We have a survey outfit as a customer. They fly their own drones over quarries, pipelines and farmland, and they pay for every repair themselves. They want a battery-powered fixed-wing drone that takes off and lands vertically, because half their sites have no strip. Plan on 200 a year. Wing span is 3 m, and it should weigh 13 kg ready to fly without payload, with 2 kg of payload on top. The camera is a box of up to 90 x 150 x 60 mm that looks straight down and mounts on a standard 1/4-inch camera screw with its 5 mm locating pin. I want an hour in the air with 15 % of the charge left, and a cruise of at least 23 m/s so it gets home against the wind.

It has to take 4 g at full payload, and a level touch-down at 1.5 m/s without anything bending. They fly in dry weather, but it will stand in full sun at 40 °C. Taken apart, nothing may be longer than 1.8 m, because it rides in a van, and two people should have it rigged in 15 minutes. The crew must be able to change a motor, a speed controller, a servo or the undercarriage with hand tools. Stay on 43.2 V nominal so they can share electrical spares with their other machines.

We're a sheet-plastics and light-fabrication shop. There is no lay-up room, nobody here laminates, and there is no money for hard tooling on big pieces. The airframe without battery, motors and electronics should cost us under $2,500 in parts and labour.

**Design reasoning**

**What the flight asks for**

I size for 16.2 kg at take-off, because formed shells will probably put the empty mass above 13 kg.

- Hover: 16.2 × 9.81 = 159 N, or 40 N a rotor on four rotors. The structure is sized for 75 N a rotor, which leaves room for control.
- Pull-up: 4 g is about 315 N a wing. It acts 680 mm outside the root, so the root moment is 315 × 0.68 = 214 N m.
- Speed: a 0.89 m² wing at a lift coefficient of 1.3 reaches 4 g at 30 m/s. I size the control surfaces at that speed.
- Payload at 4 g: 2 × 9.81 × 4 = 78 N.
- Touch-down at 1.5 m/s: 16.2 × 1.5² / 2 = 18 J.

**Layout and shells**

| Choice | Taken | Rejected, and why |
|---|---|---|
| Vertical lift | Four fixed rotors on two booms | Tilting rotors would save about 0.8 kg of cruise drives, but add loaded pivots that the operator must maintain. A tail-sitter with this wing catches about 42 N in an 8 m/s wind, 1.1 m up, and needs feet 0.29 m each side of its axis just to stand. |
| Cruise pull | Two 381 mm propellers on the wing | One nose propeller of the same disc area is 539 mm across. Its 269 mm radius exceeds the nose's 240 mm height. |
| Shells | Vacuum-formed polycarbonate over plywood, bought carbon and foam | Laminating is ruled out here. Bought-in carbon mouldings work against the $2,500. Injection tools for 1.37 m wing skins cannot be paid back at 200 a year. |
| Wing skin | 0.57 mm on poured foam | 1.2 mm without foam adds about 1.2 kg (1.6 m² × 0.63 mm). The foam weighs 0.37 kg. |

The rotors stand 1,280 mm apart across the span and 1,020 mm along the fuselage. The rear 508 mm discs clear the trailing edge by 67 mm. The tractor discs clear the boom sides by 66 mm.

**Carrying 214 N m through a wing that comes off**

A 25 x 21 mm carbon tube crosses the fuselage and reaches 275 mm into each wing. Its stress at the root is 214,000 × 12.5 / 9,630 = 278 MPa. A 20 x 16 mm tube would see 462 MPa, too close to what such tubes bear. A 12 mm tube behind it sets incidence.

Inside the wing the joiner's couple roughly doubles the spar's shear, so the web is 6 mm plywood from root to boom and 3 mm beyond. The spar caps are 10 x 2 mm carbon strip. The main sleeve runs on to the boom as a torque tube.

Each wing slides on until a sprung plate drops into a groove in its lock pin. The spring presses with 5 N, and with 8 N when lifted. A button under the shoulder frees it. A plug at the root enters a floating socket in the same movement. This serves the 15-minute rigging.

**Booms**

Each boom has a 20 mm square carbon tube with 1.5 mm walls. A rotor at 75 N, 480 mm ahead of the front bolt, bends it by 36 N m: 36,000 × 10 / 6,370 = 57 MPa. Two M5 bolts 185 mm apart hold the boom under the wing. That case puts 75 × 480 / 185 = 195 N into the rear bolt. The motors stand on 3 mm aluminium seats, so the thrust does not rely on the plastic shell.

**Legs**

Two bows of 5 mm 7075 sheet carry four feet. At 420 N a foot the bend begins to yield: 420 × 137 / (28 × 5² / 6) = 493 MPa. By then each foot has moved about 30 mm, so the four store 4 × 420 × 0.030 / 2 = 25 J. Each bow comes off with two M5 screws.

**Drives: needed against available**

- Lift rotors: about 1.0 N m in hover, against 1.2 rated and 1.9 peak. They drive directly. A clip at the shaft's foot passes the thrust, 75 N at most, into the lower of two 686 ball bearings, whose static rating is about 0.4 kN.
- Tractors: about 0.26 N m each in cruise, against 0.5 rated. They also drive directly.
- Ailerons at 30 m/s: 551 Pa × 0.030 m² × 19 mm = 0.31 N m. The servo gives 0.5 rated and 0.8 peak. The elevator needs 0.22 and the rudder 0.05, so one servo type serves all four places.

Arm and horn are both 18 mm, so a servo's peak puts 44 N into its pushrod at mid-travel, and about 51 N at the rudder's 25°.

**Energy and leads**

Two bought 21.6 V, 21 Ah packs in series give 43.2 V and 907 Wh. Hover takes about 2.4 kW, or 55 A. Cruise at 26 m/s, with an assumed lift-to-drag ratio of 12 and 65 % drive efficiency, takes 530 W. Two minutes of hover and a 15 % reserve leave 692 Wh, or 78 minutes.

Leads run from a distribution board to a 130 A plug at each wing root and on to a 90 A plug at each boom. A wing draws 102 A at peak. Paper ducts keep the leads' ways free of foam. Pulling a loop plug on the right side parts the two packs.

**What the main pieces are made of**

| Pieces | Material and process | What it asks of the shape |
|---|---|---|
| Fuselage, wing, boom, tail and control-surface shells | Polycarbonate, vacuum-formed, trimmed, painted | Halves that part at a seam, 0.57 to 1.2 mm thick; bonded strips behind the seams of fuselage, booms and the wing's leading edge |
| Bulkheads, ribs, webs, trays | Birch plywood, laser-cut | Flat, 3, 4 or 6 mm; slots and tabs locate most of them |
| Horns, surface ends, hinges, servo frames, saddles, lock housings | PA12, laser-sintered | No tool, so left and right hands cost nothing extra |
| Leg bows | 7075 sheet, laser-cut and rolled | One thickness, tapered in width |
| Leg posts, hardpoints | 6061 bar, turned | Round |
| Boom cradles | 6061, milled in three set-ups | A channel over the square tube |
| Motor seats, clamps, cross mounts | 6061 sheet, laser-cut | Flat |
| Lock pin | 303 stainless, turned | One set-up |
| Distribution board | FR4 with four layers of heavy copper | Flat, 88 x 72 mm, with screw terminals |
| Tubes, strips, motors, servos, other electronics | Bought | Stock sections |

The same laser files and forming tools serve all 200 sets, which is how the cost aim is pursued.

**Building and servicing it**

The plywood frame slots together and the fuselage halves close over it. Each wing is built on its web. Its skins are closed, and foam is poured through seven 5 mm holes in the lower skin while the wing lies in its jig. The tailplane and rudder go on the fuselage first, then each wing with its boom already bolted under it. The power and avionics trays and the batteries follow through the hatches. The camera plate goes in from below on four screws.

A lift motor comes off with four screws, and its controller lies under a screwed cover. Servos also have screwed covers. A damaged boom is exchanged by its two bolts.

**Check against the brief**

| Target | Verdict |
|---|---|
| 3 m span | Met: 3,000 mm |
| 13 kg without payload | Missed: about 14.2 kg estimated, so 16.2 kg at take-off. Once a flight bears out the 78 minutes and the balance is checked with less weight ahead of the wing, the six lying cells must come out of each pack, which saves 12 × 47 g = 0.56 kg and leaves 777 × 0.85 − 80 = 580 Wh, or 66 minutes; will the buyer accept the 0.6 kg that remains? |
| 2 kg camera, 90 x 150 x 60 mm | Size met: room for 100 x 174 x 72 mm, with a hole for the screw and a pin; view missed for any camera whose lens doesn't sit about 55 mm ahead of the screw, over the window, so the holes in camera plate and belly cover must be cut to the customer's camera, whose drawing I need first |
| One hour with 15 % left | To be tested; 78 minutes estimated, 66 with the lighter packs |
| 23 m/s cruise | To be tested; laid out for 26 m/s |
| 4 g at full payload | To be tested on a whole wing; the joiner sees 278 MPa |
| 1.5 m/s touch-down | To be tested; the legs are estimated to store 25 J against 18 J, level on four feet, while the rotors still carry the weight. If they stop at contact, the weight adds 159 × 0.030 = 4.8 J, so the margin must first be worked out with the sheet's least yield strength |
| Full sun at 40 °C | To be tested; each control surface has 1.5 mm at its tip to grow |
| Nothing over 1.8 m | Met: fuselage 1,606 mm with its probe |
| Rigged in 15 minutes | To be tested |
| Field repairs with hand tools | Met for lift motors and legs; missed for all six speed controllers, which are glued in place: covers and ties must hold them without glue; missed for servos, whose leads need a plug within reach of the servo's pocket: I have yet to work out its room there and its way past the servo frame, whose groove for the lead is 7 mm deep against the plug's 8 mm; to be tested for the cruise motors and their controllers, whose leads part behind the firewall and whose new ties are threaded blind over a shelf |
| 43.2 V | Met |
| Under $2,500 | Not costed; it settled formed shells and laser-cut plywood, but parts and labour must be priced before release |
| 200 a year | Not shown: the processes need no hard tools, but the hours for forming, bonding and the foam jigs have to be worked out for 200 sets |

Two weak spots stay open until the buyer answers:

- Part of the excess mass is the price of shells we can make ourselves.
- The legs will not survive a drop after a rotor is cut. Can the crew keep everyone clear below, or must a parachute be added, which the model lacks?

I accept these:

- Ailerons and elevator are hinged for good, so a broken one means cutting and bonding.
- The fin's seam has no strip behind it and relies on its rib, spar and cap.
- The motors are unsealed, which dry-weather flying allows.

One more I do not accept: the motor branches have no fuses of their own, so a failing controller could set its thin lead alight without blowing a pack's 125 A fuse. Before any machine is released, each controller must get a fuse in its supply lead, within reach of the controller's own opening, that carries the controller's peak current, can break the charged packs' voltage and blows before the lead overheats. The model doesn't show these changes yet: it still lacks the controller fuses and the servos' plugs, still has the six lying cells in each pack and the glue on the controllers, and its camera plate and belly cover still lack holes cut to the customer's camera.

design.py (build123d, millimetres) builds the pieces and their assembly, and ends with product, the parts list, where each made piece names the folder of its shop programs. Its other words: bodies: what moves as one, the first standing still; joins: how the copies of a body hold; joints: a tree, each at 0 in the pose drawn; stops: copies that meet at the end of a range; loops: pins that close a linkage; springs: their two ends; cables: drawn only; order: each copy with the way it comes from, and how far; show: about six seconds of the product at work; slings: cloth or cord fast to two bodies; yearly: how many are made in a year; spec: the ratings, loads, sizes and flows of such a product; drives: what moves each axis; tools: tool points with their payload; balances: it walks, flies, swims or balances. Part 1 of 5:

FILE: design.py
"""Electric quadplane of 3 m span: four lift rotors on two booms, two tractors, ailerons, elevator and rudder.

x runs along the span, y from the nose to the tail, z up. Left is -x and right is +x, as seen from ahead; of two copies the left comes first.
"""
import math
from bisect import bisect
from collections import namedtuple
from functools import cache
from itertools import accumulate

from build123d import *


SIDES = (-1, 1)
UP, DOWN = (Align.CENTER, Align.CENTER, Align.MIN), (Align.CENTER, Align.CENTER, Align.MAX)
CUT = Mode.SUBTRACT

# ---------------------------------------------------------------- shells
# these are vacuum-formed polycarbonate, the wing's on a core of rigid foam
HULL_WALL, WING_WALL, BOOM_WALL, STAB_WALL, FLAP_WALL = 1.2, 0.57, 0.85, 1, 0.7
SEAM, FILM = 0.09, 0.05  # half the glue line between two shells, and the glue line under a flat piece
BOND = 0.12  # glue line between a shell and what stiffens it
PLAY = 0.1  # in a glued slot or hole
# A glass-epoxy strip lies behind each long seam, lines both halves up and joins them by a lap
STRIP, STRIP_ROOM, HULL_STRIP, BOOM_STRIP, NOSE_LAP = 0.3, 0.45, 24, 18, 10
BREAK, BREAK_WIDTH = 0.28, 0.7  # of a trimmed edge, on the inside
SKIRT, RUN_OUT = 4, 6  # how far the room in a shell runs past its seam, and past an open end
DRAFT = math.tan(math.radians(2))
PLY, THICK_PLY, BLOCK_PLY = 3, 4, 6

# ---------------------------------------------------------------- fuselage
# Rows: y, half width, belly, waist, top, fullness below and above the waist
HULL = [(0, 0, 240, 240, 240, 2, 2), (20, 25, 215, 239, 263, 2.1, 2), (95, 56, 196, 240, 292, 2.3, 2.1),
        (200, 81, 184, 247, 334, 2.6, 2.2), (300, 93, 178, 257, 361, 2.8, 2.4), (400, 98, 176, 266, 371, 3, 2.8),
        (550, 99, 176, 275, 373, 3, 3), (700, 95, 176, 275, 369, 3, 2.9), (850, 83, 180, 270, 353, 2.9, 2.7),
        (1025, 67, 187, 262, 332, 2.7, 2.5), (1200, 51, 198, 256, 314, 2.5, 2.3), (1380, 32, 217, 256, 296, 2.3, 2.1),
        (1490, 18, 238, 260, 282, 2.1, 2), (1530, 0, 262, 262, 262, 2, 2)]
HULL_LENGTH, NOSE_Z, NOSE_CUT = HULL[-1][0], HULL[0][3], 4
SHOULDER_X, ROOT_GAP = 125, 0.25
FAIRING_AHEAD, FAIRING_BEHIND, FAIRING_ABOVE, FAIRING_BELOW, FAIRING_EDGE = 45, 75, 13, 26, 2.4
# Fin rows: z, leading edge, thickest place, back, half thickness
FIN = [(252, 1260, 1420, 1495, 8), (274, 1180, 1430, 1546, 10), (300, 1160, 1440, 1549, 10.5), (318, 1260, 1445, 1549, 10.5),
       (332, 1338, 1450, 1549, 10.3), (352, 1372, 1455, 1549, 10), (503, 1484, 1516, 1549, 6.5)]
FIN_TOP, FIN_BACK, FIN_EDGE, FIN_CAP, COVE, COVE_Y = FIN[-1][0], FIN[-1][3], 5.2, 5, 7, (1260, 1438)
FIN_RIB_Z, FIN_RIB_NOSE, FIN_SPAR_Y, FIN_SPAR_TOP = 288.5, 1445, 1516, 490  # the rib's upper face

# Hatches: the right half of the front one from nose to tail, and the centre one's box
FRONT_HATCH = [(0, 92), (28, 96), (45, 115), (61, 165), (74, 250), (80, 320), (75, 354), (50, 367), (0, 369)]
CENTRE_HATCH_Y, CENTRE_HATCH_LENGTH, CENTRE_HATCH_WIDTH, CENTRE_HATCH_R = 608, 312, 174, 14
HATCH_FLOOR, HATCH_GAP = 262, 0.6
# The front hatch's frame and the centre hatch's sills: how far they reach under the cover and under the skin
LEDGE, FLANGE, FRAME_THICK, FRAME_GUSSET, SILL_WIDTH, SILL_LEDGES, SILL_FLANGE = 5, 4.5, 2.5, [(82, 308), (28, 372)], 116, (12, 20), 14
FRAME_FOOT_Y, FRAME_FOOT_Z, FRAME_FOOT_ANGLE = (115, 350), 266, 12  # a slanted cut that blunts the frame's lower edge
FRONT_CATCHES, CENTRE_CATCH = [(-56, 346), (56, 346)], (0, 752)  # the catches are button screws in inserts
HINGE_X, HINGE_Y, HINGE_Z, HINGE_WIDTH, HINGE_PIN, HATCH_OPEN = 38, CENTRE_HATCH_Y - CENTRE_HATCH_LENGTH / 2, 373.5, 14, 2, 110
HINGE_FOOT = HINGE_WIDTH + 1, 13, 3.4
STAY_Y, STAY_TAB, STAY_WIDTH, STAY_THICK = 636, 25, 10, 0.8
KNOB_Y, TONGUE_Y, HATCH_HOLE, INSERT_HOLE = 672, 108, 3.4, 4
ANTENNA_Y, ANTENNA_X, ANTENNA_Z = 1022, 16, 338
DECK_PANEL_Y, DECK_PANEL, DECK_PANEL_THICK = 416, (54, 48), 1.15  # between the hatches
# Openings in the belly, for the payload and for the tailplane's plug: middle, width, length and corner
PAYLOAD_HATCH, TAIL_HATCH, BELLY_CEILING = (532, 114, 208, 10), (1283, 46, 72, 8), 226
# Seam strips in the back (1) and the belly (-1), from y to y
HULL_STRIPS = {"Nose": (1, 14, 84), "Deck": (1, 376, 436), "Back": (1, 780, 1150), "Front keel": (-1, 14, 425), "Rear keel": (-1, 639, 1244), "Tail keel": (-1, 1322, 1480)}

# Frame
NOSE_BULKHEAD_Y, MAIN_BULKHEAD_Y, GEAR_BULKHEAD_Y, AFT_BULKHEAD_Y, CONE_BULKHEAD_Y, TAIL_BULKHEAD_Y = 76, 400, 704, 800, 1050, 1198
LONGERON_X, LONGERON_NOSE, LONGERON_TOP, HALVING_Z = 62, 195, 349, 250
FLOOR_Z = 205
NOSE_TABS, BATTERY_TABS, PAYLOAD_TABS, TAB = (0,), (-42, 42), (-16, 16), 16
LONGERON_TABS, LONGERON_TAB, END_TAB_Z = (285, 450, 640), 30, 255
RAIL_WIDTH, RAIL_HEIGHT, TRAY_Z = 18, 8, 288
BAY_HALF = LONGERON_X - PLY / 2
RAIL_X, RAIL_START, RAIL_END = BAY_HALF - RAIL_WIDTH / 2, MAIN_BULKHEAD_Y + 3, AFT_BULKHEAD_Y - 3
POWER_TRAY, AVIONICS_TRAY, RADIO_TRAY = (MAIN_BULKHEAD_Y + 2.5, 480), (514, 618), (670, 796)  # from y to y
TRAY_SCREW_Y, TRAY_TONGUE = (472, 536, 596), 106  # all screws lie under the centre hatch
# The payload stands on a plate that goes in from below with the belly's cover; it has 100 x 174 x 72 of room
CAMERA_Y, CAMERA_WINDOW, CAMERA_SCREW_Y, CAMERA_SCREW, CAMERA_PIN = 480, 70, 55, 6.6, (5, 14)  # a 1/4-20 screw and its locating pin, ISO 1222
BAY_OPENING, PLATE_SCREWS, PLATE_RIB_X, PLATE_Z, DRIVER_HOLE = (100, 174), (60, 190), 44, FLOOR_Z - PLY, 9
PAYLOAD_SOCKET = (24, 650), (16, 20, 10)

LEG_Y, LEG_TRACK, LEG_TOP, LEG_THICK, LEG_RADIUS, LEG_WIDTH, FOOT_WIDTH = (386, 690), 394, 172, 5, 135, 28, 14
POST_X, POST_D, POST_SPIGOT, POST_THREAD, POST_LENGTH = 35, 12, 8, 15, FLOOR_Z + PLY - LEG_TOP - 0.2
SADDLE_HALF, SADDLE_WALL = 45, 2.5
LEG_CROWN = 42  # under the belly a bow is wider, and makes up for its screw holes

# Battery: two packs in series, each of 6 x 6 standing and 6 lying cells of size 18650
CELL_D, CELL_PITCH, CELLS, PACK_HEIGHT = 18.4, 18.8, 6, 67
PACK, PACK_TOP = CELLS * CELL_PITCH + 1, PACK_HEIGHT + CELL_PITCH
PACK_PAD = 3
PACK_Y = [MAIN_BULKHEAD_Y - THICK_PLY / 2 - 0.2 - PACK / 2 - (PACK + PACK_PAD) * k for k in (1, 0)]
PACK_Z, STRAP_WIDTH, STRAP_THICK, STOP_SIZE = FLOOR_Z + PLY, 20, 1.2, (80, 10, 12)
POWER_SOCKET, POWER_PLUG, POWER_NOSE = (34, 18, 17), (32, 22, 14), (28, 12, 11)  # QS8
PACK_SOCKET_Y, POLE_X, POLE_Z = POWER_SOCKET[1] - PACK_HEIGHT / 2, 8, PACK_Z + PACK_TOP + POWER_SOCKET[2] / 2
SLACK_TURN = 45  # across the turn in the rear pack's plus lead, which lets its plug be drawn and lifted clear
LOOP_Y, LOOP_WAY = 672, (75, 228)  # the arming plug, in the right side under the trailing edge, and where its leads pass the main bulkhead

# Distribution board with its screw terminals, about its middle; the wings' terminals lie under the centre hatch
BOARD_Y, BOARD_SIZE, BOARD_CORNER, BOARD_THICK, BOARD_HOLES, SPACER = 443, (88, 72), 4, 1.6, (78, 60), 5
BOARD_Z = TRAY_Z + PLY + SPACER
BATTERY_PADS, WING_PADS, REGULATOR_PAD, SENSE_PLUG = [(12, -28), (-24, -28)], [(side * x, 29) for side in SIDES for x in (10, 26)], (36, 15), (0, 15)  # plus, then minus
TERMINAL, TERMINAL_HEIGHT, TERMINAL_HOLE, LUG_THICK, LUG_NECK, LUG_BARREL = 9, 5, 6.1, 1, 9, (7, 11)
# Avionics: x, y, and size
AUTOPILOT, DAMPER = ((0, 566), (44, 84, 16)), 4
REGULATOR_X, REGULATOR_Y, REGULATOR = 35, 556, (18, 46, 10)
GNSS_Y, GNSS_D, GNSS_HEIGHT = 700, 50, 16
TELEMETRY, RECEIVER = ((18, 764), (28, 50, 12)), ((-20, 766), (20, 44, 8))
AIRSPEED = (0, 128), (18, 24, 12)
ARMING_Y, ARMING_Z, ARMING_D, ARMING_DEPTH = 640, 275, 10, 14  # in the right side, under the wing
PITOT_D, PITOT_OUT, PITOT_LENGTH = 4, 6, 50

# ---------------------------------------------------------------- wing, about its leading edge on the centre line
WING_Y, WING_Z, HALF_SPAN, TIP_X = 410, 324, 1500, 1435
ROOT_CHORD, TIP_CHORD, ROOT_THICK, TIP_THICK, TIP_SWEEP = 324, 272, 41, 31, 120
CREST, UPPER_SHARE = 0.31, 0.7  # the thickest place, and the share above the seam
EDGE, BEVEL = 1.5, 4.5  # half a trailing edge, and the bevel that sharpens the wing's
TRACTOR_X, BOOM_X = 355, 640
NACELLE = [(-26, 34), (-8, 36), (15, 35), (45, 30), (75, 19), (90, 8)]  # y, radius
FIREWALL_Y, FIREWALL_THICK, CROSS_THICK, CROSS_CIRCLE = -12.5, 4, 2.5, 57
T_NUT_BARREL, T_NUT_FLANGE = (4.2, 3.8), (10, 0.8)  # M3
# Spar, ribs and joiners
SPAR_Y, CAP_WIDTH, CAP_THICK, SPAR_SLOT_Z, SPAR_TENON, SPAR_WINDOW_X = 104, 10, 2, 7, 20, 705
ROOT_RIB_X, NACELLE_RIB, BOOM_RIB, MIDDLE_RIB_X = SHOULDER_X + PLAY + BLOCK_PLY / 2, 41, 12, 1170
BOOM_BAY, BOOM_TENON, TORQUE_RIB_BACK, FILLER = 2 * BOOM_RIB - THICK_PLY, 16, 190, (76, 6, 20)
SPAR_START = ROOT_RIB_X + BLOCK_PLY / 2
Joiner = namedtuple("Joiner", "y z d bore reach play")
MAIN_JOINER, REAR_JOINER = Joiner(84, 7.5, 25, 21, 400, 0.2), Joiner(222, 5, 12, 10, 314.8, 0.3)
# The main sleeve runs on to the boom as a torque tube, and carries its pitching moment to the root
SLEEVE_WALL, MAIN_SLEEVE_END, REAR_SLEEVE_END = 1, BOOM_X - BOOM_RIB - THICK_PLY / 2 - PLAY, TRACTOR_X - NACELLE_RIB + PLY / 2
JOINER_FLOAT, REAR_STOP_D = 0.7, 18  # at each end
ROOT_PLUG, ROOT_PLUG_SIZE, PLUG_BACK = (43, 5.5), (38, 14), 12
PLUG_FLOAT, PLUG_LEAD_IN = 0.8, 1.2  # the contacts of the blind-mating plugs float by so much each way
SHELF_BACK, LEAD_Z, TRACTOR_LEADS = 50, 9, (61.5, -3)
POUR_D, NOSE_POURS, REAR_POURS = 5, [(x, 16) for x in (230, 520, 1040)], [(x, 200) for x in (230, 520, 780, 1300)]  # holes in the lower skin, by which the foam goes in and the air comes out
# Wing lock, about its pin at the shoulder rib's inner face
LOCK = (186, 5.5)
PIN_D, PIN_GROOVE, PIN_FLANGE, PIN_CONE, LOCK_TRAVEL, LOCK_DROP = 8, 5.6, (12, 2), (4, 6.5), 1.8, 1.4
SLIDER_THICK, SLIDER_HALF, SLIDER_LOW, SLIDER_TOP, LOCK_GAP = 6.2, 8, -9, 6.5, 0.2
LOCK_PLATE, HOUSING_DEPTH, HOUSING_HALF, HOUSING_LOW, HOUSING_TOP = (13, 13, 1.5), 12, 12, -13, 14.8
SPRING_D, SPRING_WIRE, SPRING_FITTED, SPRING_FREE, SPRING_COILS = 4.5, 0.5, 7, 10, 5
BUTTON_D, BUTTON_LENGTH, BUTTON_SPIGOT = 6, 8, (3, 5)
SLIDER_X = -LOCK_GAP - SLIDER_THICK / 2

# ---------------------------------------------------------------- booms, about the middle between their rotors
BOOM_Y, BOOM_Z, ROTOR_Y = 525, 292, 510
BOOM_HALF_LENGTH, BOOM_NOSE, BOOM_WIDTH, BOOM_HEIGHT, BOOM_FULLNESS = 586, 62, 56, 40, 2.3
BOOM_BOLTS = (85, 270)  # from the wing's leading edge
# Inside
SPINE, SPINE_WALL, SPINE_HALF_LENGTH = 20, 1.5, 482
SEAT_THICK, SEAT_WIDTH, SEAT_FROM, SEAT_TO = 3, 38, -81, 21
SEAT_Z, SEAT_HALF, SEAT_RAMP = SPINE / 2 + SEAT_THICK + 2 * FILM + BOOM_WALL, 32, 24
MOTOR_Z = SPINE / 2 + FILM + SEAT_THICK  # the motor stands on the seat itself, in an opening of the shell
CLAMP_BOLT_X, CLAMP_BOLT_Y, SEAT_CLAMP = 12, (-74, -42), (33, 46, 2)
FORMER_Y, LEAD_X, PHASE_Y = (-415, -200, 200, 415), 18, 13
CRADLE_WIDTH, CRADLE_LENGTH, CRADLE_TOP, HARDPOINT_D, HARDPOINT_BORE = 26, 20, 16, 12, 5.5
JOINT_Z = BOOM_Z + BOOM_HEIGHT / 2 + 0.5  # where hardpoints and cradles meet
HARDPOINT_LENGTHS, BLOCK_LENGTH, BLOCK_Z, BLOCK_TAB, REAR_TAB_Y = (37.5, 20.5), 22, ((-7, 15), (-1.8,)), 8, 236
# A hardpoint's collar bears under its block and takes the cradle's boss as a pilot; the rear one leaves room for the error of pitch
COLLAR_D, PILOT_DEPTH, PILOT_PLAY, CRADLE_PIN = 16, 2, (0.1, 0.5), 3
COLLAR_HEIGHTS = [WING_Z + levels[0] - JOINT_Z for levels in BLOCK_Z]
BOOM_PLUG_Y, BOOM_PLUG = 165, (14, 26)  # from the wing's leading edge
LIFT_ESC, LIFT_ESC_Y, TRACTOR_ESC, TRACTOR_ESC_Y = (26, 60, 12), 330, (26, 40, 12), 26
FIN_HEIGHT, ESC_RIM, ESC_WINDOW, ESC_SCREW_X, ESC_SCREW_Z, ESC_COVER_WALL = 3.5, (2, 5), (45, 116), 17.2, -14, 1.5
TIE_Y, TIE_WIDTH, TIE_THICK = (TRACTOR_ESC_Y - 10, TRACTOR_ESC_Y + 10), 4.8, 1.2

# ---------------------------------------------------------------- motors and propellers
# Sizes: can, base, stator across; stack, height of the stack's foot, whole length; teeth, magnets; bolt circle
Motor = namedtuple("Motor", "can base stator stack foot length teeth magnets circle")
LIFT_MOTOR, TRACTOR_MOTOR = Motor(57, 38, 50, 12, 8, 29, 24, 28, 32), Motor(50, 48, 41, 20, 9, 41, 12, 14, 30)
BASE_THICK, SHAFT_D, BEARING_D, BEARING_WIDTH, AIR_GAP = 4.5, 6, 13, 5, 0.4  # bearings of size 686
ADAPTER_D, ADAPTER_LENGTH = 8, 26
# Blade rows: radius, chord, thickness, how far its middle leads
LIFT_BLADE = [(8, 19, 5.4, 0), (28, 20, 5, 0), (60, 40, 5, -4), (85, 45, 4.5, -5), (160, 34, 3, -3), (230, 20, 2, -1), (254, 9, 1.4, -3)]
TRACTOR_BLADE = [(8, 18, 11, 0), (25, 18, 10, 0), (55, 25, 7, 0), (100, 30, 5, 0), (150, 23, 3, 0), (190.5, 9, 1.6, -2)]
LIFT_PITCH, LIFT_HUB, TRACTOR_PITCH, TRACTOR_HUB = 168, (26, 6), 203, (26, 13)
HUB_SCREWS, HUB_PILOT, CLAMP_D, CLAMP_THICK = 12, 4, 21, 2
# Side, end, hand (1 turns anticlockwise from above) and blade angle at rest
LIFT_ROTORS = [(-1, -1, 1, -3), (-1, 1, -1, -60), (1, -1, -1, -46), (1, 1, 1, -92)]
TRACTOR_ANGLES = (59, 43)

# ---------------------------------------------------------------- tailplane, about its trailing edge on the centre line
STAB_Y, STAB_Z, STAB_ROOT_X, STAB_TIP_X, STAB_HALF_SPAN = 1380, 250, 55, 392, 415
STAB_ROOT_CHORD, STAB_TIP_CHORD, STAB_ROOT_THICK, STAB_TIP_THICK, STAB_TIP_SWEEP = 172, 120, 19, 13, 45
# Inside
STAB_SPAR_Y, STAB_SPAR_D, STAB_MIDDLE_RIB_X, STAB_GAP = -76, 6, 220, 0.4
STAB_SCREW_X, STAB_SCREW_Y, STAB_BLOCK, STAB_SEAT_END = 14, (CREST - 1) * STAB_ROOT_CHORD, (48, 28), 1290
STAB_LEAD_Y, STAB_LEAD_HOLE, TAIL_LEAD_Z, TAIL_SOCKET, TAIL_PLUG, WELL_D, WELL_FLOOR = -88, 9, 218, (12, 6, 12), (8, 3, 19), 13, 2
TAIL_SOCKET_Y, TAIL_SOCKET_Z = STAB_SCREW_Y + (STAB_BLOCK[1] + TAIL_SOCKET[1]) / 2, -9
JOINER_D, JOINER_HALF, JOINER_FLAT, JOINER_BUSH = 4, 70, 0.8, (5, 4.1, 6)

# ---------------------------------------------------------------- control surfaces
# Between two ribs, from start to end; chord behind the hinge and nose radius at both; travel each way; the carbon tube in its nose
Flap = namedtuple("Flap", "start end chords radii travel tube")
AILERON = Flap(908, 1431, (68, 47), (9.3, 6.8), 20, (12, 11))
ELEVATOR = Flap(51.5, 388.5, (42, 42), (5.2, 5.2), 20, (8, 7))
RUDDER = Flap(FIN_RIB_Z, FIN_TOP, (44, 30), (5.5, 5.5), 25, (8, 7))
AILERON_Y, AILERON_Z, AILERON_DROOP, AILERON_POSE = 225, 3, -3, (0, 20)
ELEVATOR_Y, RUDDER_Y = -ELEVATOR.chords[0], 1556
AILERON_LIPS, ELEVATOR_LIPS = {1: 5.5, -1: 10.5}, {1: 3.5, -1: 7.5}  # how far ahead of the hinge the upper and lower skins end
END_GAP, ROOT_CAP, TIP_CAP, CAP_PLUG, RUNNING = 0.5, 14, 3.5, 12, 0.25
TIP_GAP, EDGE_ROD = 1.5, 1.5  # room to grow in the sun, and the carbon rod in the trailing edge
PIVOT_D, PIVOT_LENGTH = 3, 16
# Servo and linkage, about the servo's shaft in the plane of its arm; arm and horn are parallel and of one length
HORN_X, ARM, ARM_THICK, PUSHROD = 12, 18, 2.5, 85
SERVO_FRONT, SERVO_SIZE, SERVO_OFFSET, SERVO_LUG, SERVO_SHAFT = 3.5, (30, 30, 10), 7.5, 18.5, 5
SERVO_MID, SERVO_LEAD_X = SERVO_FRONT + SERVO_SIZE[0] / 2, 30
FRAME_SIZE, FRAME_TOP, FRAME_DEPTH, COVER_THICK, COVER_SCREWS = 52, -5.2, 11.8, 1, 43
FRAME_MID = FRAME_SIZE / 2 - HORN_X
# Depth of each servo's shaft below its hinge, and the tilt that lays its cover on the skin
AILERON_SERVO, ELEVATOR_SERVO, RUDDER_SERVO = (-7.1, 1.9), (-4.1, 0), (-5.2, 1.2)
BUSH_D, BUSH_BORE, BUSH_LENGTH, BUSH_FLANGE, EYE_WIDTH, EYE_LENGTH, EYE_THREAD = 3.5, 2.1, 3.4, (6, 0.8), 3, 17, 8


# ---------------------------------------------------------------- curves

def between(a, b, t):
    return a + (b - a) * t


def polar(circle, count, start=45):
    return [(circle / 2 * math.cos(a), circle / 2 * math.sin(a)) for a in (math.radians(start + 360 * k / count) for k in range(count))]


def through(xs, rows, x):
    """The row at x, on curves that pass through the given rows and never overshoot them."""
    def slope(i, j):
        p, q = ((rows[n + 1][j] - rows[n][j]) / (xs[n + 1] - xs[n]) for n in (max(i - 1, 0), min(i, len(xs) - 2)))
        return 2 * p * q / (p + q) if p * q > 0 else 0

    k = min(max(bisect(xs, x) - 1, 0), len(xs) - 2)
    h = xs[k + 1] - xs[k]
    t = (x - xs[k]) / h
    return [(1 + 2 * t) * (1 - t) ** 2 * rows[k][j] + t * (1 - t) ** 2 * h * slope(k, j)
            + t * t * (3 - 2 * t) * rows[k + 1][j] + t * t * (t - 1) * h * slope(k + 1, j) for j in range(len(rows[0]))]


def spline(points, periodic=False):
    return Edge.make_spline([Vector(p) for p in points], periodic=periodic, parameters=list(range(len(points) + periodic)))


def arch(points, down, skirt, run_out=None):
    """Half a shell's section: a curve from seam to seam, closed by a drafted skirt below the seam, or by a straight run-out from the curve's end."""
    a, b, down = Vector(points[0]), Vector(points[-1]), Vector(down)
    out = (b - a - down * (b - a).dot(down)).normalized() * DRAFT * skirt
    corners = [b, Vector(run_out) if run_out else b + down * skirt + out, a + down * skirt - out, a]
    return Wire([spline(points), *(Edge.make_line(p, q) for p, q in zip(corners, corners[1:]))])


def spaced(points, count):
    """So many points at even steps along a fine outline."""
    run = [0, *accumulate(math.dist(a, b) for a, b in zip(points, points[1:]))]
    spots = [(min(bisect(run, s := run[-1] * k / (count - 1)), len(run) - 1) - 1, s) for k in range(count)]
    return [tuple(between(u, v, (s - run[i]) / (run[i + 1] - run[i])) for u, v in zip(points[i], points[i + 1])) for i, s in spots]


def rise(u, power):
    """Height of a full oval at u of its half width; power 2 is an ellipse."""
    return max(1 - abs(u) ** power, 0) ** (1 / power)


def foil_height(y, section, inset=0):
    """Height of an aerofoil above its seam: an oval nose, the fuller the more slender it is, and a run-out to a rounded edge."""
    nose, crest, tail, high, edge = section
    power = min(1.55 + 0.13 * (crest - nose) / high, 2.4)
    if y <= crest:
        parallel = min(high * rise((crest - y + inset * math.sin(t)) / (crest - nose), power) - inset * math.cos(t) for t in (math.radians(10 * k) for k in range(10)))
        return max(parallel, 0.6 * (high - inset) * rise((crest - y) / (crest - nose - inset), 2))
    tail, high, edge = tail - inset, high - inset, max(edge - inset, 0.3)
    return between(high, edge, min((y - crest) / (tail - crest), 1) ** 1.7) * rise(max(1 - (tail - y) / min(edge, 3), 0), 2)


def foil(section, inset=0, count=22):
    """Points (y, height) from nose to tail."""
    ys = [between(section[0] + inset, section[2] - inset, (1 - math.cos(math.pi * k / count)) / 2) for k in range(count + 1)]
    return [(y, foil_height(y, section, inset) if 0 < k < count else 0) for k, y in enumerate(ys)]


def foil_front(section, inset, back):
    """Points (y, height) from the nose to y = back."""
    ys = [between(section[0] + inset, back, 1 - math.cos(math.pi * k / 32)) for k in range(17)]
    return [(y, foil_height(y, section, inset) * bool(k)) for k, y in enumerate(ys)]


def foil_face(upper, lower, inset, back):
    """A whole section from its nose to y = back."""
    top, bottom = ([(y, side * h) for y, h in foil_front(section, inset, back)] for side, section in ((1, upper), (-1, lower)))
    return Face(Wire([spline(bottom), Edge.make_line(bottom[-1], top[-1]), spline(top[::-1])]))


def oval_face(half):
    """A section that is symmetric about x = 0, from its right half, top first."""
    return Face(Wire([spline(half[::-1]), spline([(-x, z) for x, z in half])]))


# ---------------------------------------------------------------- outer bodies; with an inset, the room in them

def wing_section(x, side, edge=EDGE):
    """Nose, thickest place, tail, height and edge of the upper (1) or lower (-1) side at x."""
    t = (x - SHOULDER_X) / (TIP_X - SHOULDER_X)
    chord, thick = between(ROOT_CHORD, TIP_CHORD, t), between(ROOT_THICK, TIP_THICK, t)
    return 0, CREST * chord, chord, thick * (UPPER_SHARE if side > 0 else 1 - UPPER_SHARE), edge


def stab_section(x, side=1):
    t = max((x - STAB_ROOT_X) / (STAB_TIP_X - STAB_ROOT_X), 0)
    chord = between(STAB_ROOT_CHORD, STAB_TIP_CHORD, t)
    return -chord, (CREST - 1) * chord, 0, between(STAB_ROOT_THICK, STAB_TIP_THICK, t) / 2, EDGE


def fin_section(z):
    return (*through([row[0] for row in FIN], FIN, z)[1:], FIN_EDGE)


def panel(section, stations, end, sweep, side, inset, bevel=0):
    """Half a flying surface along +x through the stations, with a rounded tip from the last one to end."""
    def wire(x, sizes):
        skirt, knee = SKIRT if inset else 1, sizes[2] - bevel
        points = foil_front(sizes, inset, knee) if bevel else foil(sizes, inset)
        run_out = bevel and (x, knee + bevel * (points[-1][1] + skirt) / foil_height(knee, sizes), -side * skirt)
        return arch([(x, y, side * h) for y, h in points], (0, 0, -side), skirt, run_out)

    nose, crest, tail, high, edge = section(stations[-1], side)
    straight, tip = [wire(x, section(x, side)) for x in stations], []
    for turn in (math.radians(10.5 * k) for k in range(9)):
        shrink = 1 - math.cos(turn)
        sizes = nose + sweep * shrink, crest + 0.7 * sweep * shrink, tail - 8 * shrink, between(high, EDGE, shrink), edge
        tip.append(wire(between(stations[-1], end - inset, math.sin(turn) / math.sin(math.radians(84))), sizes))
    return Solid(Shell([*Shell.make_loft(straight, ruled=True).faces(), *Shell.make_loft(tip).faces(), Face(straight[0]), Face(tip[-1])])).fix()


@cache
def hull_row(y, inset=0):
    """Half width, belly, waist, top and the two fullnesses at y."""
    def turn(v):
        return math.acos(1 - 2 * min(max(v / HULL_LENGTH, 0), 1))

    row, ahead, behind = (through([turn(r[0]) for r in HULL], [r[1:] for r in HULL], turn(v)) for v in (y, y - 0.5, y + 0.5))
    for i, way in ((0, -1), (1, 1), (3, -1)):
        row[i] += way * inset * math.hypot(1, behind[i] - ahead[i])
    return row


def hull_outline(y, inset=0, count=21):
    """Points (x, z) of the right half of the fuselage's section, from the top to the belly."""
    half, belly, waist, top, below, above = hull_row(y, inset)
    fine = []
    for k in range(241):
        turn, (end, power) = math.pi * k / 240, (top, above) if k <= 120 else (belly, below)
        x = half * math.sin(turn) ** (2 / power) if k < 240 else 0
        fine.append((x, waist + (end - waist - math.copysign(DRAFT * x, end - waist)) * abs(math.cos(turn)) ** (2 / power)))
    return spaced(fine, count)


def hull_x(y, z, inset=0):
    """The fuselage's half width at a height."""
    half, belly, waist, top, below, above = hull_row(y, inset)
    high, power, x = (top - waist, above, 0) if z > waist else (waist - belly, below, 0)
    for _ in range(20):
        x = (x + half * rise((z - waist) / (high - DRAFT * x), power)) / 2
    return x


def hull_z(x, y, side=1, inset=0):
    """The height of the fuselage's back (1) or belly (-1)."""
    half, belly, waist, top, below, above = hull_row(y, inset)
    high, power = (top - waist, above) if side > 0 else (waist - belly, below)
    return waist + side * (high - DRAFT * abs(x)) * rise(x / half, power)


def on_back(x, y):
    """The plane that touches the fuselage's back at x, y."""
    normal = Vector(hull_z(x - 0.5, y) - hull_z(x + 0.5, y), hull_z(x, y - 0.5) - hull_z(x, y + 0.5), 1)
    return Plane((x, y, hull_z(x, y)), x_dir=Vector(0, 1, 0).cross(normal), z_dir=normal)


@cache
def hull_body(inset):
    first, last = (math.acos(1 - 2 * y / HULL_LENGTH) for y in (0.8 + inset, HULL_LENGTH - 1.5 - inset))
    ys = [HULL_LENGTH * (1 - math.cos(between(first, last, k / 39))) / 2 for k in range(40)]
    return Solid.make_loft([arch([(x, y, z) for x, z in hull_outline(y, inset)], (-1, 0, 0), SKIRT + 1 if inset else 2) for y in ys])


def fin_body(inset):
    run = [0, *accumulate(math.hypot(b[0] - a[0], (b[1] - a[1]) / 2) for a, b in zip(FIN, FIN[1:]))]
    rows, wires = [through(run, FIN, run[-1] * k / 23) for k in range(24)], []
    rows[0][0] += inset
    for k, (z, nose, crest, back, half) in enumerate(rows):
        below, above = rows[max(k - 1, 0)], rows[min(k + 1, 23)]
        sweep, rake = ((above[n] - below[n]) / (above[0] - below[0]) for n in (1, 3))
        past = RUN_OUT * (k == 23)
        section = nose + 0.85 * inset * (math.hypot(1, sweep) - 1) + past * sweep, crest, back - inset * (math.hypot(1, rake) - 1), half, FIN_EDGE
        wires.append(arch([(h, y, z + past + bool(past and inset)) for y, h in foil(section, inset)], (-1, 0, 0), SKIRT if inset else 1))
    return Solid.make_loft(wires)


def fairing_body(inset):
    """The shoulder: it starts as the wing's root section and flares into the fuselage all round."""
    upper, lower = (foil(wing_section(SHOULDER_X, side, FAIRING_EDGE)) for side in (1, -1))
    root = [(y, h, math.pi * k / 22) for k, (y, h) in enumerate(upper)] + [(y, -h, -math.pi * k / 22) for k, (y, h) in enumerate(lower)][-2:0:-1]
    ribs = []
    for y, h, turn in root:
        way = Vector(-1, -1.5 * DRAFT * math.cos(turn), 1.5 * DRAFT * math.sin(turn))
        start = Vector(SHOULDER_X, WING_Y + y, WING_Z + h) - way * 2
        y = WING_Y + y - math.cos(turn) * (FAIRING_AHEAD if math.cos(turn) > 0 else FAIRING_BEHIND)
        z = WING_Z + h + math.sin(turn) * (FAIRING_ABOVE if turn > 0 else FAIRING_BELOW)
        normal = Vector(1, hull_x(y - 0.5, z) - hull_x(y + 0.5, z), 5 * (hull_x(y, z - 0.1) - hull_x(y, z + 0.1))).normalized()
        foot = Vector(hull_x(y, z), y, z) - normal * 0.7
        knee = start + way * max((foot - start).dot(normal) / way.dot(normal), 10)
        ribs.append([start * (1 - t) ** 2 + knee * 2 * t * (1 - t) + foot * t * t for t in (k / 8 for k in range(9))])
    if inset:
        skin = Shell.make_loft([Wire([spline(ring, periodic=True)]) for ring in zip(*ribs)]).face()
        depth = math.copysign(inset, skin.normal_at(ribs[11][0]).Z)
        ribs = [[point - skin.normal_at(point) * depth for point in rib] for rib in ribs]
        ribs = [[Vector(SHOULDER_X + 3, rib[0].Y, rib[0].Z), *rib[1:]] for rib in ribs]
    rings = [Wire([spline(ring, periodic=True)]) for ring in zip(*ribs)]
    inner = Wire([spline([(25, rib[-1].Y, rib[-1].Z - 25) for rib in ribs], periodic=True)])
    return Solid(Shell([*Shell.make_loft(rings).faces(), *Shell.make_loft([rings[-1], inner], ruled=True).faces(), Face(rings[0]), Face(inner)])).fix()


def cove_body(inset):
    """The blend between the fin and the fuselage's back; it runs out at both ends."""
    def wire(y, size):
        z = hull_z(0, y, 1, inset)
        for _ in range(5):
            z = hull_z(x := foil_height(y, fin_section(z), inset), y, 1, inset)
        size += 1.2 * inset
        wall, floor = (foil_height(y, fin_section(z + size), inset) - 0.4, y, z + size), (x + size, y, hull_z(x + size, y, 1, inset) - 0.4)
        return Wire([Edge.make_bezier(wall, (x, y, z), floor), Edge.make_line(floor, inner := (x - 3, y, z - 4)), Edge.make_line(inner, wall)])

    return Solid.make_loft([wire(between(*COVE_Y, k / 10), between(1, COVE, math.sin(math.pi * k / 10) ** 0.7)) for k in range(11)])


@cache
def fuselage_body(inset=0):
    """The right half of the fuselage, with fin and shoulder."""
    return hull_body(inset).fuse(fin_body(inset)).fuse(cove_body(inset)).fuse(fairing_body(inset))


def nacelle_outline(y, inset, count=13):
    """Points (x, height) of half a nacelle's section."""
    r = through([row[0] for row in NACELLE], NACELLE, y)[1] - inset
    return [(r * math.cos(t) * (1 - DRAFT * math.sin(t)), r * math.sin(t)) for t in (math.pi * k / (count - 1) for k in range(count))]


@cache
def wing_body(side, inset=0):
    """The upper (1) or lower (-1) half of the right wing with its nacelle."""
    past = RUN_OUT if inset else 1
    ys = [between(NACELLE[0][0] - past, NACELLE[-1][0], k / 11) for k in range(12)]
    nacelle = Solid.make_loft([arch([(TRACTOR_X + x, y, side * h) for x, h in nacelle_outline(y, inset)], (0, 0, -side), SKIRT + 1 if inset else 2) for y in ys])
    return panel(wing_section, [SHOULDER_X - past, *range(500, TIP_X - 100, 250), TIP_X], HALF_SPAN, TIP_SWEEP, side, inset, BEVEL).fuse(nacelle)


@cache
def stab_body(side, inset=0):
    half = panel(stab_section, [0, STAB_ROOT_X, STAB_TIP_X], STAB_HALF_SPAN, STAB_TIP_SWEEP, side, inset)
    skin = [face for face in half.faces() if face.bounding_box().max.X > 1]
    return Solid(Shell(skin + [face.mirror(Plane.YZ) for face in skin])).fix()


def boom_outline(inset=0, size=1, count=17):
    """Points (x, height) of half a boom's section."""
    half, high = size * BOOM_WIDTH / 2 - inset, size * BOOM_HEIGHT / 2 - inset
    fine = [(math.cos(math.pi * k / 200), math.sin(math.pi * k / 200) ** (2 / BOOM_FULLNESS) * (k < 200)) for k in range(201)]
    return spaced([(math.copysign(abs(c) ** (2 / BOOM_FULLNESS), c) * (half - DRAFT * high * s), high * s) for c, s in fine], count)


@cache
def boom_body(side, inset=0):
    """The upper (1) or lower (-1) half of a boom; the upper has a flat for each motor."""
    def wire(y, size):
        return arch([(x, y, side * h) for x, h in boom_outline(inset, size)], (0, 0, -side), SKIRT if inset else 1)

    start = BOOM_HALF_LENGTH - BOOM_NOSE
    nose = [wire(start + (BOOM_NOSE - inset) * math.sin(t), math.cos(t)) for t in (math.radians(8.2 * k) for k in range(11))]
    end = [*Shell.make_loft(nose).faces(), Face(nose[-1])]
    middle = Shell.make_loft([wire(-start, 1), nose[0]], ruled=True).faces()
    with BuildPart() as boom:
        add(Solid(Shell([*end, *middle, *(face.mirror(Plane.XZ) for face in end)])).fix())
        if side > 0:
            with BuildSketch(Plane.YZ):
                with Locations([(way * ROTOR_Y, SEAT_Z - inset) for way in SIDES]):
                    Polygon((-SEAT_HALF, 0), (SEAT_HALF, 0), (SEAT_HALF + SEAT_RAMP, 10), (-SEAT_HALF - SEAT_RAMP, 10), align=None)
            extrude(amount=BOOM_WIDTH, both=True, mode=CUT)
    return boom.part


def flap_body(flap, start, end, inset=0):
    """A control surface along its hinge, from start to end as measured from its first rib: a round nose and a wedge."""
    def wire(x):
        t = x / (flap.end - flap.start)
        nose, tail, back = between(*flap.radii, t) - inset, EDGE - inset, between(*flap.chords, t) - EDGE
        sine = (nose - tail) / back
        a, b, c, d = ((x, y + r * sine, side * r * math.sqrt(1 - sine ** 2)) for y, r, side in ((0, nose, 1), (back, tail, 1), (back, tail, -1), (0, nose, -1)))
        return Wire([Edge.make_line(a, b), Edge.make_three_point_arc(b, (x, back + tail, 0), c), Edge.make_line(c, d), Edge.make_three_point_arc(d, (x, -nose, 0), a)])

    return Solid.make_loft([wire(start), wire(end)], ruled=True)


def blade(rows, pitch, hand):
    """A propeller blade along +x that thrusts toward +z."""
    steps, wires = [-math.cos(math.pi * k / 17) for k in range(2, 17)], []
    for step in steps:
        r, chord, thick, lead = through([row[0] for row in rows], rows, between(rows[0][0], rows[-1][0], (step - steps[0]) / (steps[-1] - steps[0])))
        twist = math.atan(pitch / (2 * math.pi * r)) * min(max((r - 16) / (rows[2][0] - 16), 0), 1)
        flat = [(lead + chord / 2 * math.cos(t), thick / 2 * math.sin(t) * (1 + 0.25 * math.cos(t))) for t in (math.pi * k / 6 for k in range(12))]
        wires.append(Wire([spline([(r, hand * (u * math.cos(twist) - v * math.sin(twist)), u * math.sin(twist) + v * math.cos(twist)) for u, v in flat], periodic=True)]))
    return Solid.make_loft(wires)


# ---------------------------------------------------------------- places

WING = Pos(0, WING_Y, WING_Z)
STAB = Pos(0, STAB_Y, STAB_Z)
BOOMS = [Pos(side * BOOM_X, BOOM_Y, BOOM_Z) for side in SIDES]
FLIP, HALF_TURN = Rot(0, 180, 0), Rot(0, 0, 180)


def facing(side):
    """Turns a piece that points to +x toward that side."""
    return Location() if side > 0 else HALF_TURN


def flipped(side):
    return Location() if side > 0 else FLIP


def across(x, thick):
    """Stands a flat piece across the span, with its middle at x."""
    return Plane.YZ.offset(x - thick / 2).location


def upright(y, thick):
    """Stands a flat piece across the fuselage, with its middle at y."""
    return Plane.XZ.offset(-y - thick / 2).location


def along_x(x, y, z, way=1):
    """Points a piece's z along the span."""
    return Plane((x, y, z), x_dir=(0, 1, 0), z_dir=(way, 0, 0)).location


def at(place, x=0, y=0, z=0):
    return tuple(round(v, 3) for v in (place * Pos(x, y, z)).position)


class Linkage:
    """A control surface with its servo. The hinge frame lies on the first rib, x along the hinge; the surface runs toward hand x."""

    def __init__(self, name, hinge, hand, servo, angle=0):
        depth, tilt = servo
        reach = math.sqrt(PUSHROD ** 2 - depth ** 2)
        shaft = hinge * Pos(hand * HORN_X, -reach, depth)
        self.name, self.hinge, self.hand = name, hinge, hand
        self.axis = tuple(round(v, 6) for v in (hinge * Pos(1, 0, 0)).position - hinge.position)
        self.flap, self.frame, self.arm = hinge * Rot(angle, 0, 0), shaft * Rot(tilt, 0, 0), shaft * Rot(angle, 0, 0)
        self.pivots = [self.arm * Pos(0, 0, -ARM), self.flap * Pos(hand * HORN_X, 0, -ARM)]
        self.rod = self.pivots[0] * Rot(math.degrees(math.asin(-depth / PUSHROD)) - angle, 0, 0) * Pos(hand * (ARM_THICK + BUSH_LENGTH) / 2, 0, 0)


LINKAGES = [
    *(Linkage(f"{name} aileron", WING * Pos(side * AILERON.start, AILERON_Y, AILERON_Z), side, AILERON_SERVO, AILERON_DROOP + pose)
      for name, side, pose in zip(("left", "right"), SIDES, AILERON_POSE)),
    Linkage("elevator", STAB * Pos(ELEVATOR.start, ELEVATOR_Y, 0), 1, ELEVATOR_SERVO),
    Linkage("rudder", Plane((0, RUDDER_Y, RUDDER.start), x_dir=(0, 0, -1), z_dir=(1, 0, 0)).location, -1, RUDDER_SERVO),
]
ELEVATORS = [STAB * Pos(side * ELEVATOR.start, ELEVATOR_Y, 0) * flipped(side) for side in SIDES]
LOCKS = [WING * Pos(side * (SHOULDER_X - THICK_PLY), *LOCK) * facing(side) for side in SIDES]
LIFT_SEATS = [Pos(side * BOOM_X, BOOM_Y + end * ROTOR_Y, BOOM_Z + MOTOR_Z) * facing(end) for side, end, _, _ in LIFT_ROTORS]
LIFT_HUBS = [Pos(at(seat)) * Rot(0, 0, rotor[3]) for seat, rotor in zip(LIFT_SEATS, LIFT_ROTORS)]
FIREWALLS = [WING * Pos(side * TRACTOR_X, FIREWALL_Y, 0) * Rot(90, 0, 0) for side in SIDES]
TRACTOR_SEATS = [place * Pos(0, 0, CROSS_THICK) for place in FIREWALLS]
TRACTOR_HUBS = [place * Rot(0, 0, angle) for place, angle in zip(TRACTOR_SEATS, TRACTOR_ANGLES)]
CATCHES, KNOB = [on_back(*spot) for spot in (*FRONT_CATCHES, CENTRE_CATCH)], on_back(0, KNOB_Y)
TRAY_SCREWS = [(side * RAIL_X, y) for y in TRAY_SCREW_Y for side in SIDES]
BOARD_SCREWS = [(u * BOARD_HOLES[0] / 2, BOARD_Y + v * BOARD_HOLES[1] / 2) for v in SIDES for u in SIDES]
LEG_POSTS = [(side * POST_X, y) for y in LEG_Y for side in SIDES]
BOOM_JOINTS = [WING_Y + y - BOOM_Y for y in BOOM_BOLTS]
BOOM_PLUG_AT = WING_Y + BOOM_PLUG_Y - BOOM_Y
CAMERA_BOLTS = [(u * PLATE_SCREWS[0] / 2, PAYLOAD_HATCH[0] + v * PLATE_SCREWS[1] / 2) for v in SIDES for u in SIDES]
CLAMP_BOLTS = [(side * CLAMP_BOLT_X, y) for y in CLAMP_BOLT_Y for side in SIDES]
STAB_SCREWS = [(side * STAB_SCREW_X, STAB_Y + STAB_SCREW_Y) for side in SIDES]
LOOP = Pos(LONGERON_X + PLY / 2 + POWER_SOCKET[1], LOOP_Y, PACK_Z + POWER_SOCKET[2] / 2) * Rot(0, 0, -90)


def servo_window(linkage, origin):
    """The opening for a servo frame, as a rectangle about its middle in the plane of the hinge; origin is the place of the skin."""
    middle = (origin.inverse() * linkage.frame * Pos(linkage.hand * FRAME_MID, SERVO_OFFSET, FRAME_TOP + 1)).position
    return middle, FRAME_SIZE + 0.8


# ---------------------------------------------------------------- fuselage shell and hatches

def front_hatch_outline(grow=0):
    edge = Edge.make_spline([Vector(p) for p in FRONT_HATCH], tangents=[Vector(1, 0), Vector(-1, 0)], scale=False)
    half = [edge @ (k / 24) + (edge % (k / 24)).cross(Vector(0, 0, 1)) * grow for k in range(25)]
    points = half + [Vector(-p.X, p.Y) for p in half[-2:0:-1]]
    return Face(Wire([spline(points[12:] + points[:12], periodic=True)]))


def centre_hatch_outline(grow=0):
    with BuildSketch() as outline:
        with Locations((0, CENTRE_HATCH_Y)):
            RectangleRounded(CENTRE_HATCH_WIDTH + 2 * grow, CENTRE_HATCH_LENGTH + 2 * grow, CENTRE_HATCH_R + grow)
    return outline.face()


def hatch_room(outline):
    floor = HATCH_FLOOR if outline.center().Y < WING_Y else WING_Z
    return Solid.extrude(Pos(0, 0, floor) * outline, (0, 0, 150))


def back_layer(body, outline, outer, inner):
    """What lies between two depths under the fuselage's back, within an outline."""
    with BuildPart() as layer:
        add(body(outer))
        add(hatch_room(outline), mode=Mode.INTERSECT)
        add(body(inner), mode=CUT)
        split(bisect_by=Plane.YZ)
        mirror(about=Plane.YZ)
    return layer.part


def belly_outline(hatch, grow=0):
    y, width, length, corner = hatch
    with BuildSketch(mode=Mode.PRIVATE) as outline:
        with Locations((0, y)):
            RectangleRounded(width + 2 * grow, length + 2 * grow, corner + grow)
    return outline.face()


def belly_layer(outline, outer, inner):
    """What lies between two depths over the fuselage's belly, within an outline."""
    with BuildPart() as layer:
        add(hull_body(outer))
        extrude(outline, amount=BELLY_CEILING, dir=(0, 0, 1), mode=Mode.INTERSECT)
        add(hull_body(inner), mode=CUT)
        split(bisect_by=Plane.YZ)
        mirror(about=Plane.YZ)
    return layer.part


def loop_opening():
    """The way for the arming plug, seen along x."""
    with BuildSketch(mode=Mode.PRIVATE) as opening:
        with Locations((LOOP_Y, LOOP.position.Z)):
            RectangleRounded(POWER_PLUG[0] + 2, POWER_PLUG[2] + 2, 2)
    return opening.face()


def stab_opening():
    """The way for the tailplane through the tail cone, seen along x."""
    nose, crest, tail, high, edge = stab_section(0)
    section = nose - STAB_GAP, crest, tail + 2, high + STAB_GAP, edge + STAB_GAP
    return Pos(STAB_Y, STAB_Z) * foil_face(section, section, 0, tail + 0.5)


def fin_rib_opening():
    return Pos(FIN_BACK, FIN_RIB_Z - PLY / 2) * Face.make_rect(14, PLY + 0.6)


def hull_holes():
    """Holes in the right half along z: x, y, diameter, and whether in the back (1) or the belly (-1)."""
    return [*((POST_X, y, POST_D + 0.5, -1) for y in LEG_Y), (ANTENNA_X, ANTENNA_Y, 7, 1)]


@cache
def fuselage_half():
    with BuildPart() as half:
        add(fuselage_body())
        add(fuselage_body(HULL_WALL), mode=CUT)
        with Locations((SEAM, NOSE_CUT, 0)):
            Box(SHOULDER_X - ROOT_GAP - SEAM, 2 * HULL_LENGTH, FIN_TOP, align=(Align.MIN,) * 3, mode=Mode.INTERSECT)
        add([hatch_room(front_hatch_outline()), hatch_room(centre_hatch_outline())], mode=CUT)
        with BuildSketch(Plane.YZ.offset(-1)):
            add([stab_opening(), fin_rib_opening()])
        extrude(amount=SHOULDER_X, mode=CUT)
        for hatch in (PAYLOAD_HATCH, TAIL_HATCH):
            extrude(belly_outline(hatch), amount=BELLY_CEILING, dir=(0, 0, 1), mode=CUT)
        for x, y, d, side in hull_holes():
            with Locations((x, y, hull_z(x, y, side))):
                Cylinder(d / 2, 24, mode=CUT)
        with Locations(at(LOCKS[1], SLIDER_X, 0, HOUSING_LOW)):  # for the wing lock's button
            Cylinder(BUTTON_D / 2 + 0.5, 12, align=DOWN, mode=CUT)
    return half.part


def make_right_fuselage_half():
    with BuildPart() as half:
        add(fuselage_half())
        with BuildSketch(Plane.YZ):  # for the arming plug and button
            add(loop_opening())
            with Locations((ARMING_Y, ARMING_Z)):
                Circle(ARMING_D / 2 + PLAY)
        extrude(amount=SHOULDER_X, mode=CUT)
    return half.part


def make_left_fuselage_half():
    middle, size = servo_window(LINKAGES[3], Location())
    with BuildPart() as half:
        add(mirror(fuselage_half(), Plane.YZ, mode=Mode.PRIVATE))
        with BuildSketch(Plane.YZ):
            with Locations((middle.Y, middle.Z)):
                RectangleRounded(size, size, 2)
        extrude(amount=-30, mode=CUT)
    return half.part


def hatch_cover(body, outline, catches):
    with BuildPart() as cover:
        add(back_layer(body, outline(-HATCH_GAP), 0, HULL_WALL - BREAK))
        add(back_layer(body, outline(-HATCH_GAP - BREAK_WIDTH), HULL_WALL / 2, HULL_WALL))
        with Locations([catch.location for catch in catches]):
            Cylinder(HATCH_HOLE / 2, 8, mode=CUT)
    return cover.part


def make_front_hatch():
    return hatch_cover(hull_body, front_hatch_outline, CATCHES[:2])


def make_centre_hatch():
    return hatch_cover(fuselage_body, centre_hatch_outline, [CATCHES[2], KNOB])


def deck_outline(grow=0):
    return Pos(0, DECK_PANEL_Y) * Face.make_rect(*(size + 2 * grow for size in DECK_PANEL))


def over_the_back(height):
    return Pos(0, 0, height) * hull_body(0)


def make_deck_panel():
    """A raised panel, bonded over the seam between the hatches."""
    with BuildPart() as plate:
        add(over_the_back(BOND + DECK_PANEL_THICK))
        add(hatch_room(deck_outline()), mode=Mode.INTERSECT)
        add(over_the_back(BOND), mode=CUT)
        split(bisect_by=Plane.YZ)
        mirror(about=Plane.YZ)
    return plate.part

def payload_holes():
    """In the belly's cover: x, y and diameter, for the lens, the camera's screw and the plate's screws."""
    return [(0, CAMERA_Y, CAMERA_WINDOW), (0, CAMERA_Y + CAMERA_SCREW_Y, 16), *((x, y, DRIVER_HOLE) for x, y in CAMERA_BOLTS)]


def make_payload_hatch():
    """Bonded under the camera plate, it comes away with it."""
    with BuildPart() as cover:
        add(belly_layer(belly_outline(PAYLOAD_HATCH, -HATCH_GAP), 0, HULL_WALL))
        for x, y, d in payload_holes():
            with Locations((x, y)):
                Cylinder(d / 2, FLOOR_Z, align=UP, mode=CUT)
    return cover.part


def make_tail_cover():
    """It hides the tailplane's plug, and the tailplane's screws hold it by two wells."""
    with BuildPart() as cover:
        with Locations([(*spot, STAB_SEAT_Z) for spot in STAB_SCREWS]):
            Cylinder(WELL_D / 2, 40, align=DOWN)
        add([hull_body(HULL_WALL / 2), other_hand(hull_body(HULL_WALL / 2))], mode=Mode.INTERSECT)
        add(belly_layer(belly_outline(TAIL_HATCH, -HATCH_GAP), 0, HULL_WALL))
        with Locations([(*spot, STAB_SEAT_Z - WELL_FLOOR) for spot in STAB_SCREWS]):
            Cylinder(WELL_D / 2 - 1.5, 40, align=DOWN, mode=CUT)
            Cylinder(2.25, 2 * WELL_FLOOR, mode=CUT)
    return cover.part


FRAME_TOP_INSET = HULL_WALL + 0.17


def hull_strip(name):
    """A seam strip as it lies in the fuselage."""
    side, start, end = HULL_STRIPS[name]
    with BuildPart() as strip:
        add(hull_body(FRAME_TOP_INSET))
        with Locations((0, (start + end) / 2, hull_row((start + end) / 2)[2])):
            Box(HULL_STRIP, end - start, 150, align=UP if side > 0 else DOWN, mode=Mode.INTERSECT)
        add(hull_body(FRAME_TOP_INSET + STRIP), mode=CUT)
        split(bisect_by=Plane.YZ)
        mirror(about=Plane.YZ)
    return strip.part


def frame_opening():
    with BuildSketch() as opening:
        add(front_hatch_outline(-LEDGE))
        (x0, y0), (x1, y1) = FRAME_GUSSET
        Polygon((-x0, 0), (x0, 0), (x0, y0), (x1, y1), (-x1, y1), (-x0, y0), align=None, mode=Mode.INTERSECT)
        fillet(opening.vertices().filter_by_position(Axis.Y, y0, y1), 10)
    return opening.face()


def sill_outline(end, grow=0):
    """Of the sill at the front (-1) or rear (1) end of the centre hatch."""
    ledge = SILL_LEDGES[end > 0]
    return Pos(0, CENTRE_HATCH_Y + end * (CENTRE_HATCH_LENGTH + SILL_FLANGE - ledge) / 2) * Face.make_rect(SILL_WIDTH + 2 * grow, SILL_FLANGE + ledge + 2 * grow)


def hatch_ledge(outline, catches, opening=None):
    with BuildPart() as ledge:
        add(back_layer(hull_body, outline, FRAME_TOP_INSET, FRAME_TOP_INSET + FRAME_THICK))
        if opening:
            extrude(opening, amount=FIN_TOP, dir=(0, 0, 1), mode=CUT)
        for catch in catches:
            with Locations(catch):
                Cylinder(INSERT_HOLE / 2, 14, mode=CUT)
    return ledge.part


def make_front_hatch_frame():
    with BuildPart() as frame:
        add(hatch_ledge(front_hatch_outline(FLANGE), CATCHES[:2], frame_opening()))
        split(bisect_by=Plane((0, FRAME_FOOT_Y[0], FRAME_FOOT_Z)).rotated((FRAME_FOOT_ANGLE, 0, 0)))
    return frame.part


def make_front_sill():
    return hatch_ledge(sill_outline(-1), [])


def make_rear_sill():
    return hatch_ledge(sill_outline(1), CATCHES[2:])


def make_hatch_tongue():
    """Glued under the front hatch, it hooks under the ledge."""
    drop = BOND + FRAME_THICK + 2
    with BuildPart() as tongue:
        with BuildSketch(Plane.YZ):
            Polygon((-7, 0), (-7, -drop), (-15, -drop), (-18, -drop - 1), (-18, -drop - 2), (5, -drop - 2), (7, 0), align=None)
        extrude(amount=5, both=True, dir=(1, 0, 0))
    return tongue.part


def make_hatch_knob():
    with BuildPart() as knob:
        with BuildSketch(Plane.XZ):
            Polygon((0, -3), (1.6, -3), (1.6, 0), (5, 0), (5, 1), (3, 3), (7, 5), (7, 7), (5.5, 8), (0, 8), align=None)
        revolve(axis=Axis.Z)
    return knob.part


def hinge_leaf(way):
    """A leaf of the right hatch hinge: the fixed one is a fork that points forward (-1), the moving one points aft (1).
    Its foot follows the fuselage's back, and its bore is level."""
    skin = on_back(HINGE_X, HINGE_Y + way * (3 + HINGE_FOOT[1] / 2)).offset(BOND)
    knuckles = [(0, 6)] if way > 0 else [(side * 5.1, 3.8) for side in SIDES]
    with BuildPart() as leaf:
        for x, width in knuckles:
            with BuildSketch(Plane.YZ.offset(HINGE_X + x)):
                with Locations((HINGE_Y, HINGE_Z)):
                    Circle(2.4)
                    Polygon(*[(way * y, z) for y, z in ((0.7, 2.2), (0, -2), (3.5, -9), (14, -9), (14, -2.5))][::way], align=None)
                    Circle(HINGE_PIN / 2 + (RUNNING / 2 if way > 0 else FILM), mode=CUT)
            extrude(amount=width / 2, both=True)
        split(bisect_by=skin)
        with BuildSketch(skin):
            RectangleRounded(*HINGE_FOOT[:2], 1.5)
        extrude(amount=HINGE_FOOT[2])
    return leaf.part


def make_right_fixed_hinge_leaf():
    return hinge_leaf(-1)


def make_right_moving_hinge_leaf():
    return hinge_leaf(1)


def make_left_fixed_hinge_leaf():
    return other_hand(hinge_leaf(-1))


def make_left_moving_hinge_leaf():
    return other_hand(hinge_leaf(1))


def make_nose_cap():
    """It closes the nose and carries the pitot tube."""
    rim = hull_row(NOSE_CUT)[0] - 0.6
    with BuildPart() as cap:
        with BuildSketch(Plane.XZ):
            with BuildLine():
                Polyline((rim, 0.5), (rim, 0), (6.5, 0), (6.5, -7.5), (6, -8), (PITOT_D / 2 + 0.05, -8), (PITOT_D / 2 + 0.05, NOSE_CUT))
                RadiusArc((PITOT_D / 2 + 0.05, NOSE_CUT), (rim, 0.5), 17)
            make_face()
        revolve(axis=Axis.Z)
    return cap.part


def make_antenna_mount():
    """A saddle on the tail cone for two antenna sockets."""
    with BuildPart() as mount:
        with Locations((0, ANTENNA_Y, ANTENNA_Z)):
            Box(2 * ANTENNA_X + 14, 16, 14, align=DOWN)
        fillet(mount.edges().filter_by(Axis.Z), 5)
        with BuildSketch(Plane.XZ.offset(-ANTENNA_Y - 10)):
            add(oval_face(hull_outline(ANTENNA_Y + 10, -0.15)))
        with BuildSketch(Plane.XZ.offset(-ANTENNA_Y + 10)):
            add(oval_face(hull_outline(ANTENNA_Y - 10, -0.15)))
        loft(ruled=True, mode=CUT)
        with Locations([(side * ANTENNA_X, ANTENNA_Y, ANTENNA_Z) for side in SIDES]):
            Cylinder(3.25, 40, mode=CUT)
    return mount.part


def make_fin_cap():
    """It closes the fin and carries the rudder's upper pivot."""
    section = fin_section(FIN_TOP)
    with BuildPart() as cap:
        for height, inset in ((0, 0), (0.6 * FIN_CAP, 0.5), (FIN_CAP, 2.5)):
            with BuildSketch(Plane.XY.offset(height)):
                add(foil_face(section, section, inset, FIN_BACK - 4))
        loft(ruled=True)
        with BuildSketch():
            with Locations((RUDDER_Y - 8, 0)):
                SlotCenterToCenter(16, 9)
        extrude(amount=FIN_CAP - 0.5)
        with BuildSketch():
            add(foil_face(section, section, HULL_WALL + 2 * BOND, FIN_BACK - 5))
        extrude(amount=-8)
        with Locations((RUDDER_Y, 0)):
            Cylinder(PIVOT_D / 2 + PLAY / 2, 20, mode=CUT)
    return cap.part


# ---------------------------------------------------------------- fuselage frame

def room_face(y):
    """The section of the fuselage's room, with a notch for each seam strip."""
    with BuildSketch() as section:
        add(oval_face(hull_outline(y, HULL_WALL + BOND)))
        Rectangle(HULL_STRIP + 1, 2 * FIN_TOP, mode=CUT)
        add(oval_face(hull_outline(y, FRAME_TOP_INSET + STRIP_ROOM)))
    return section.face()
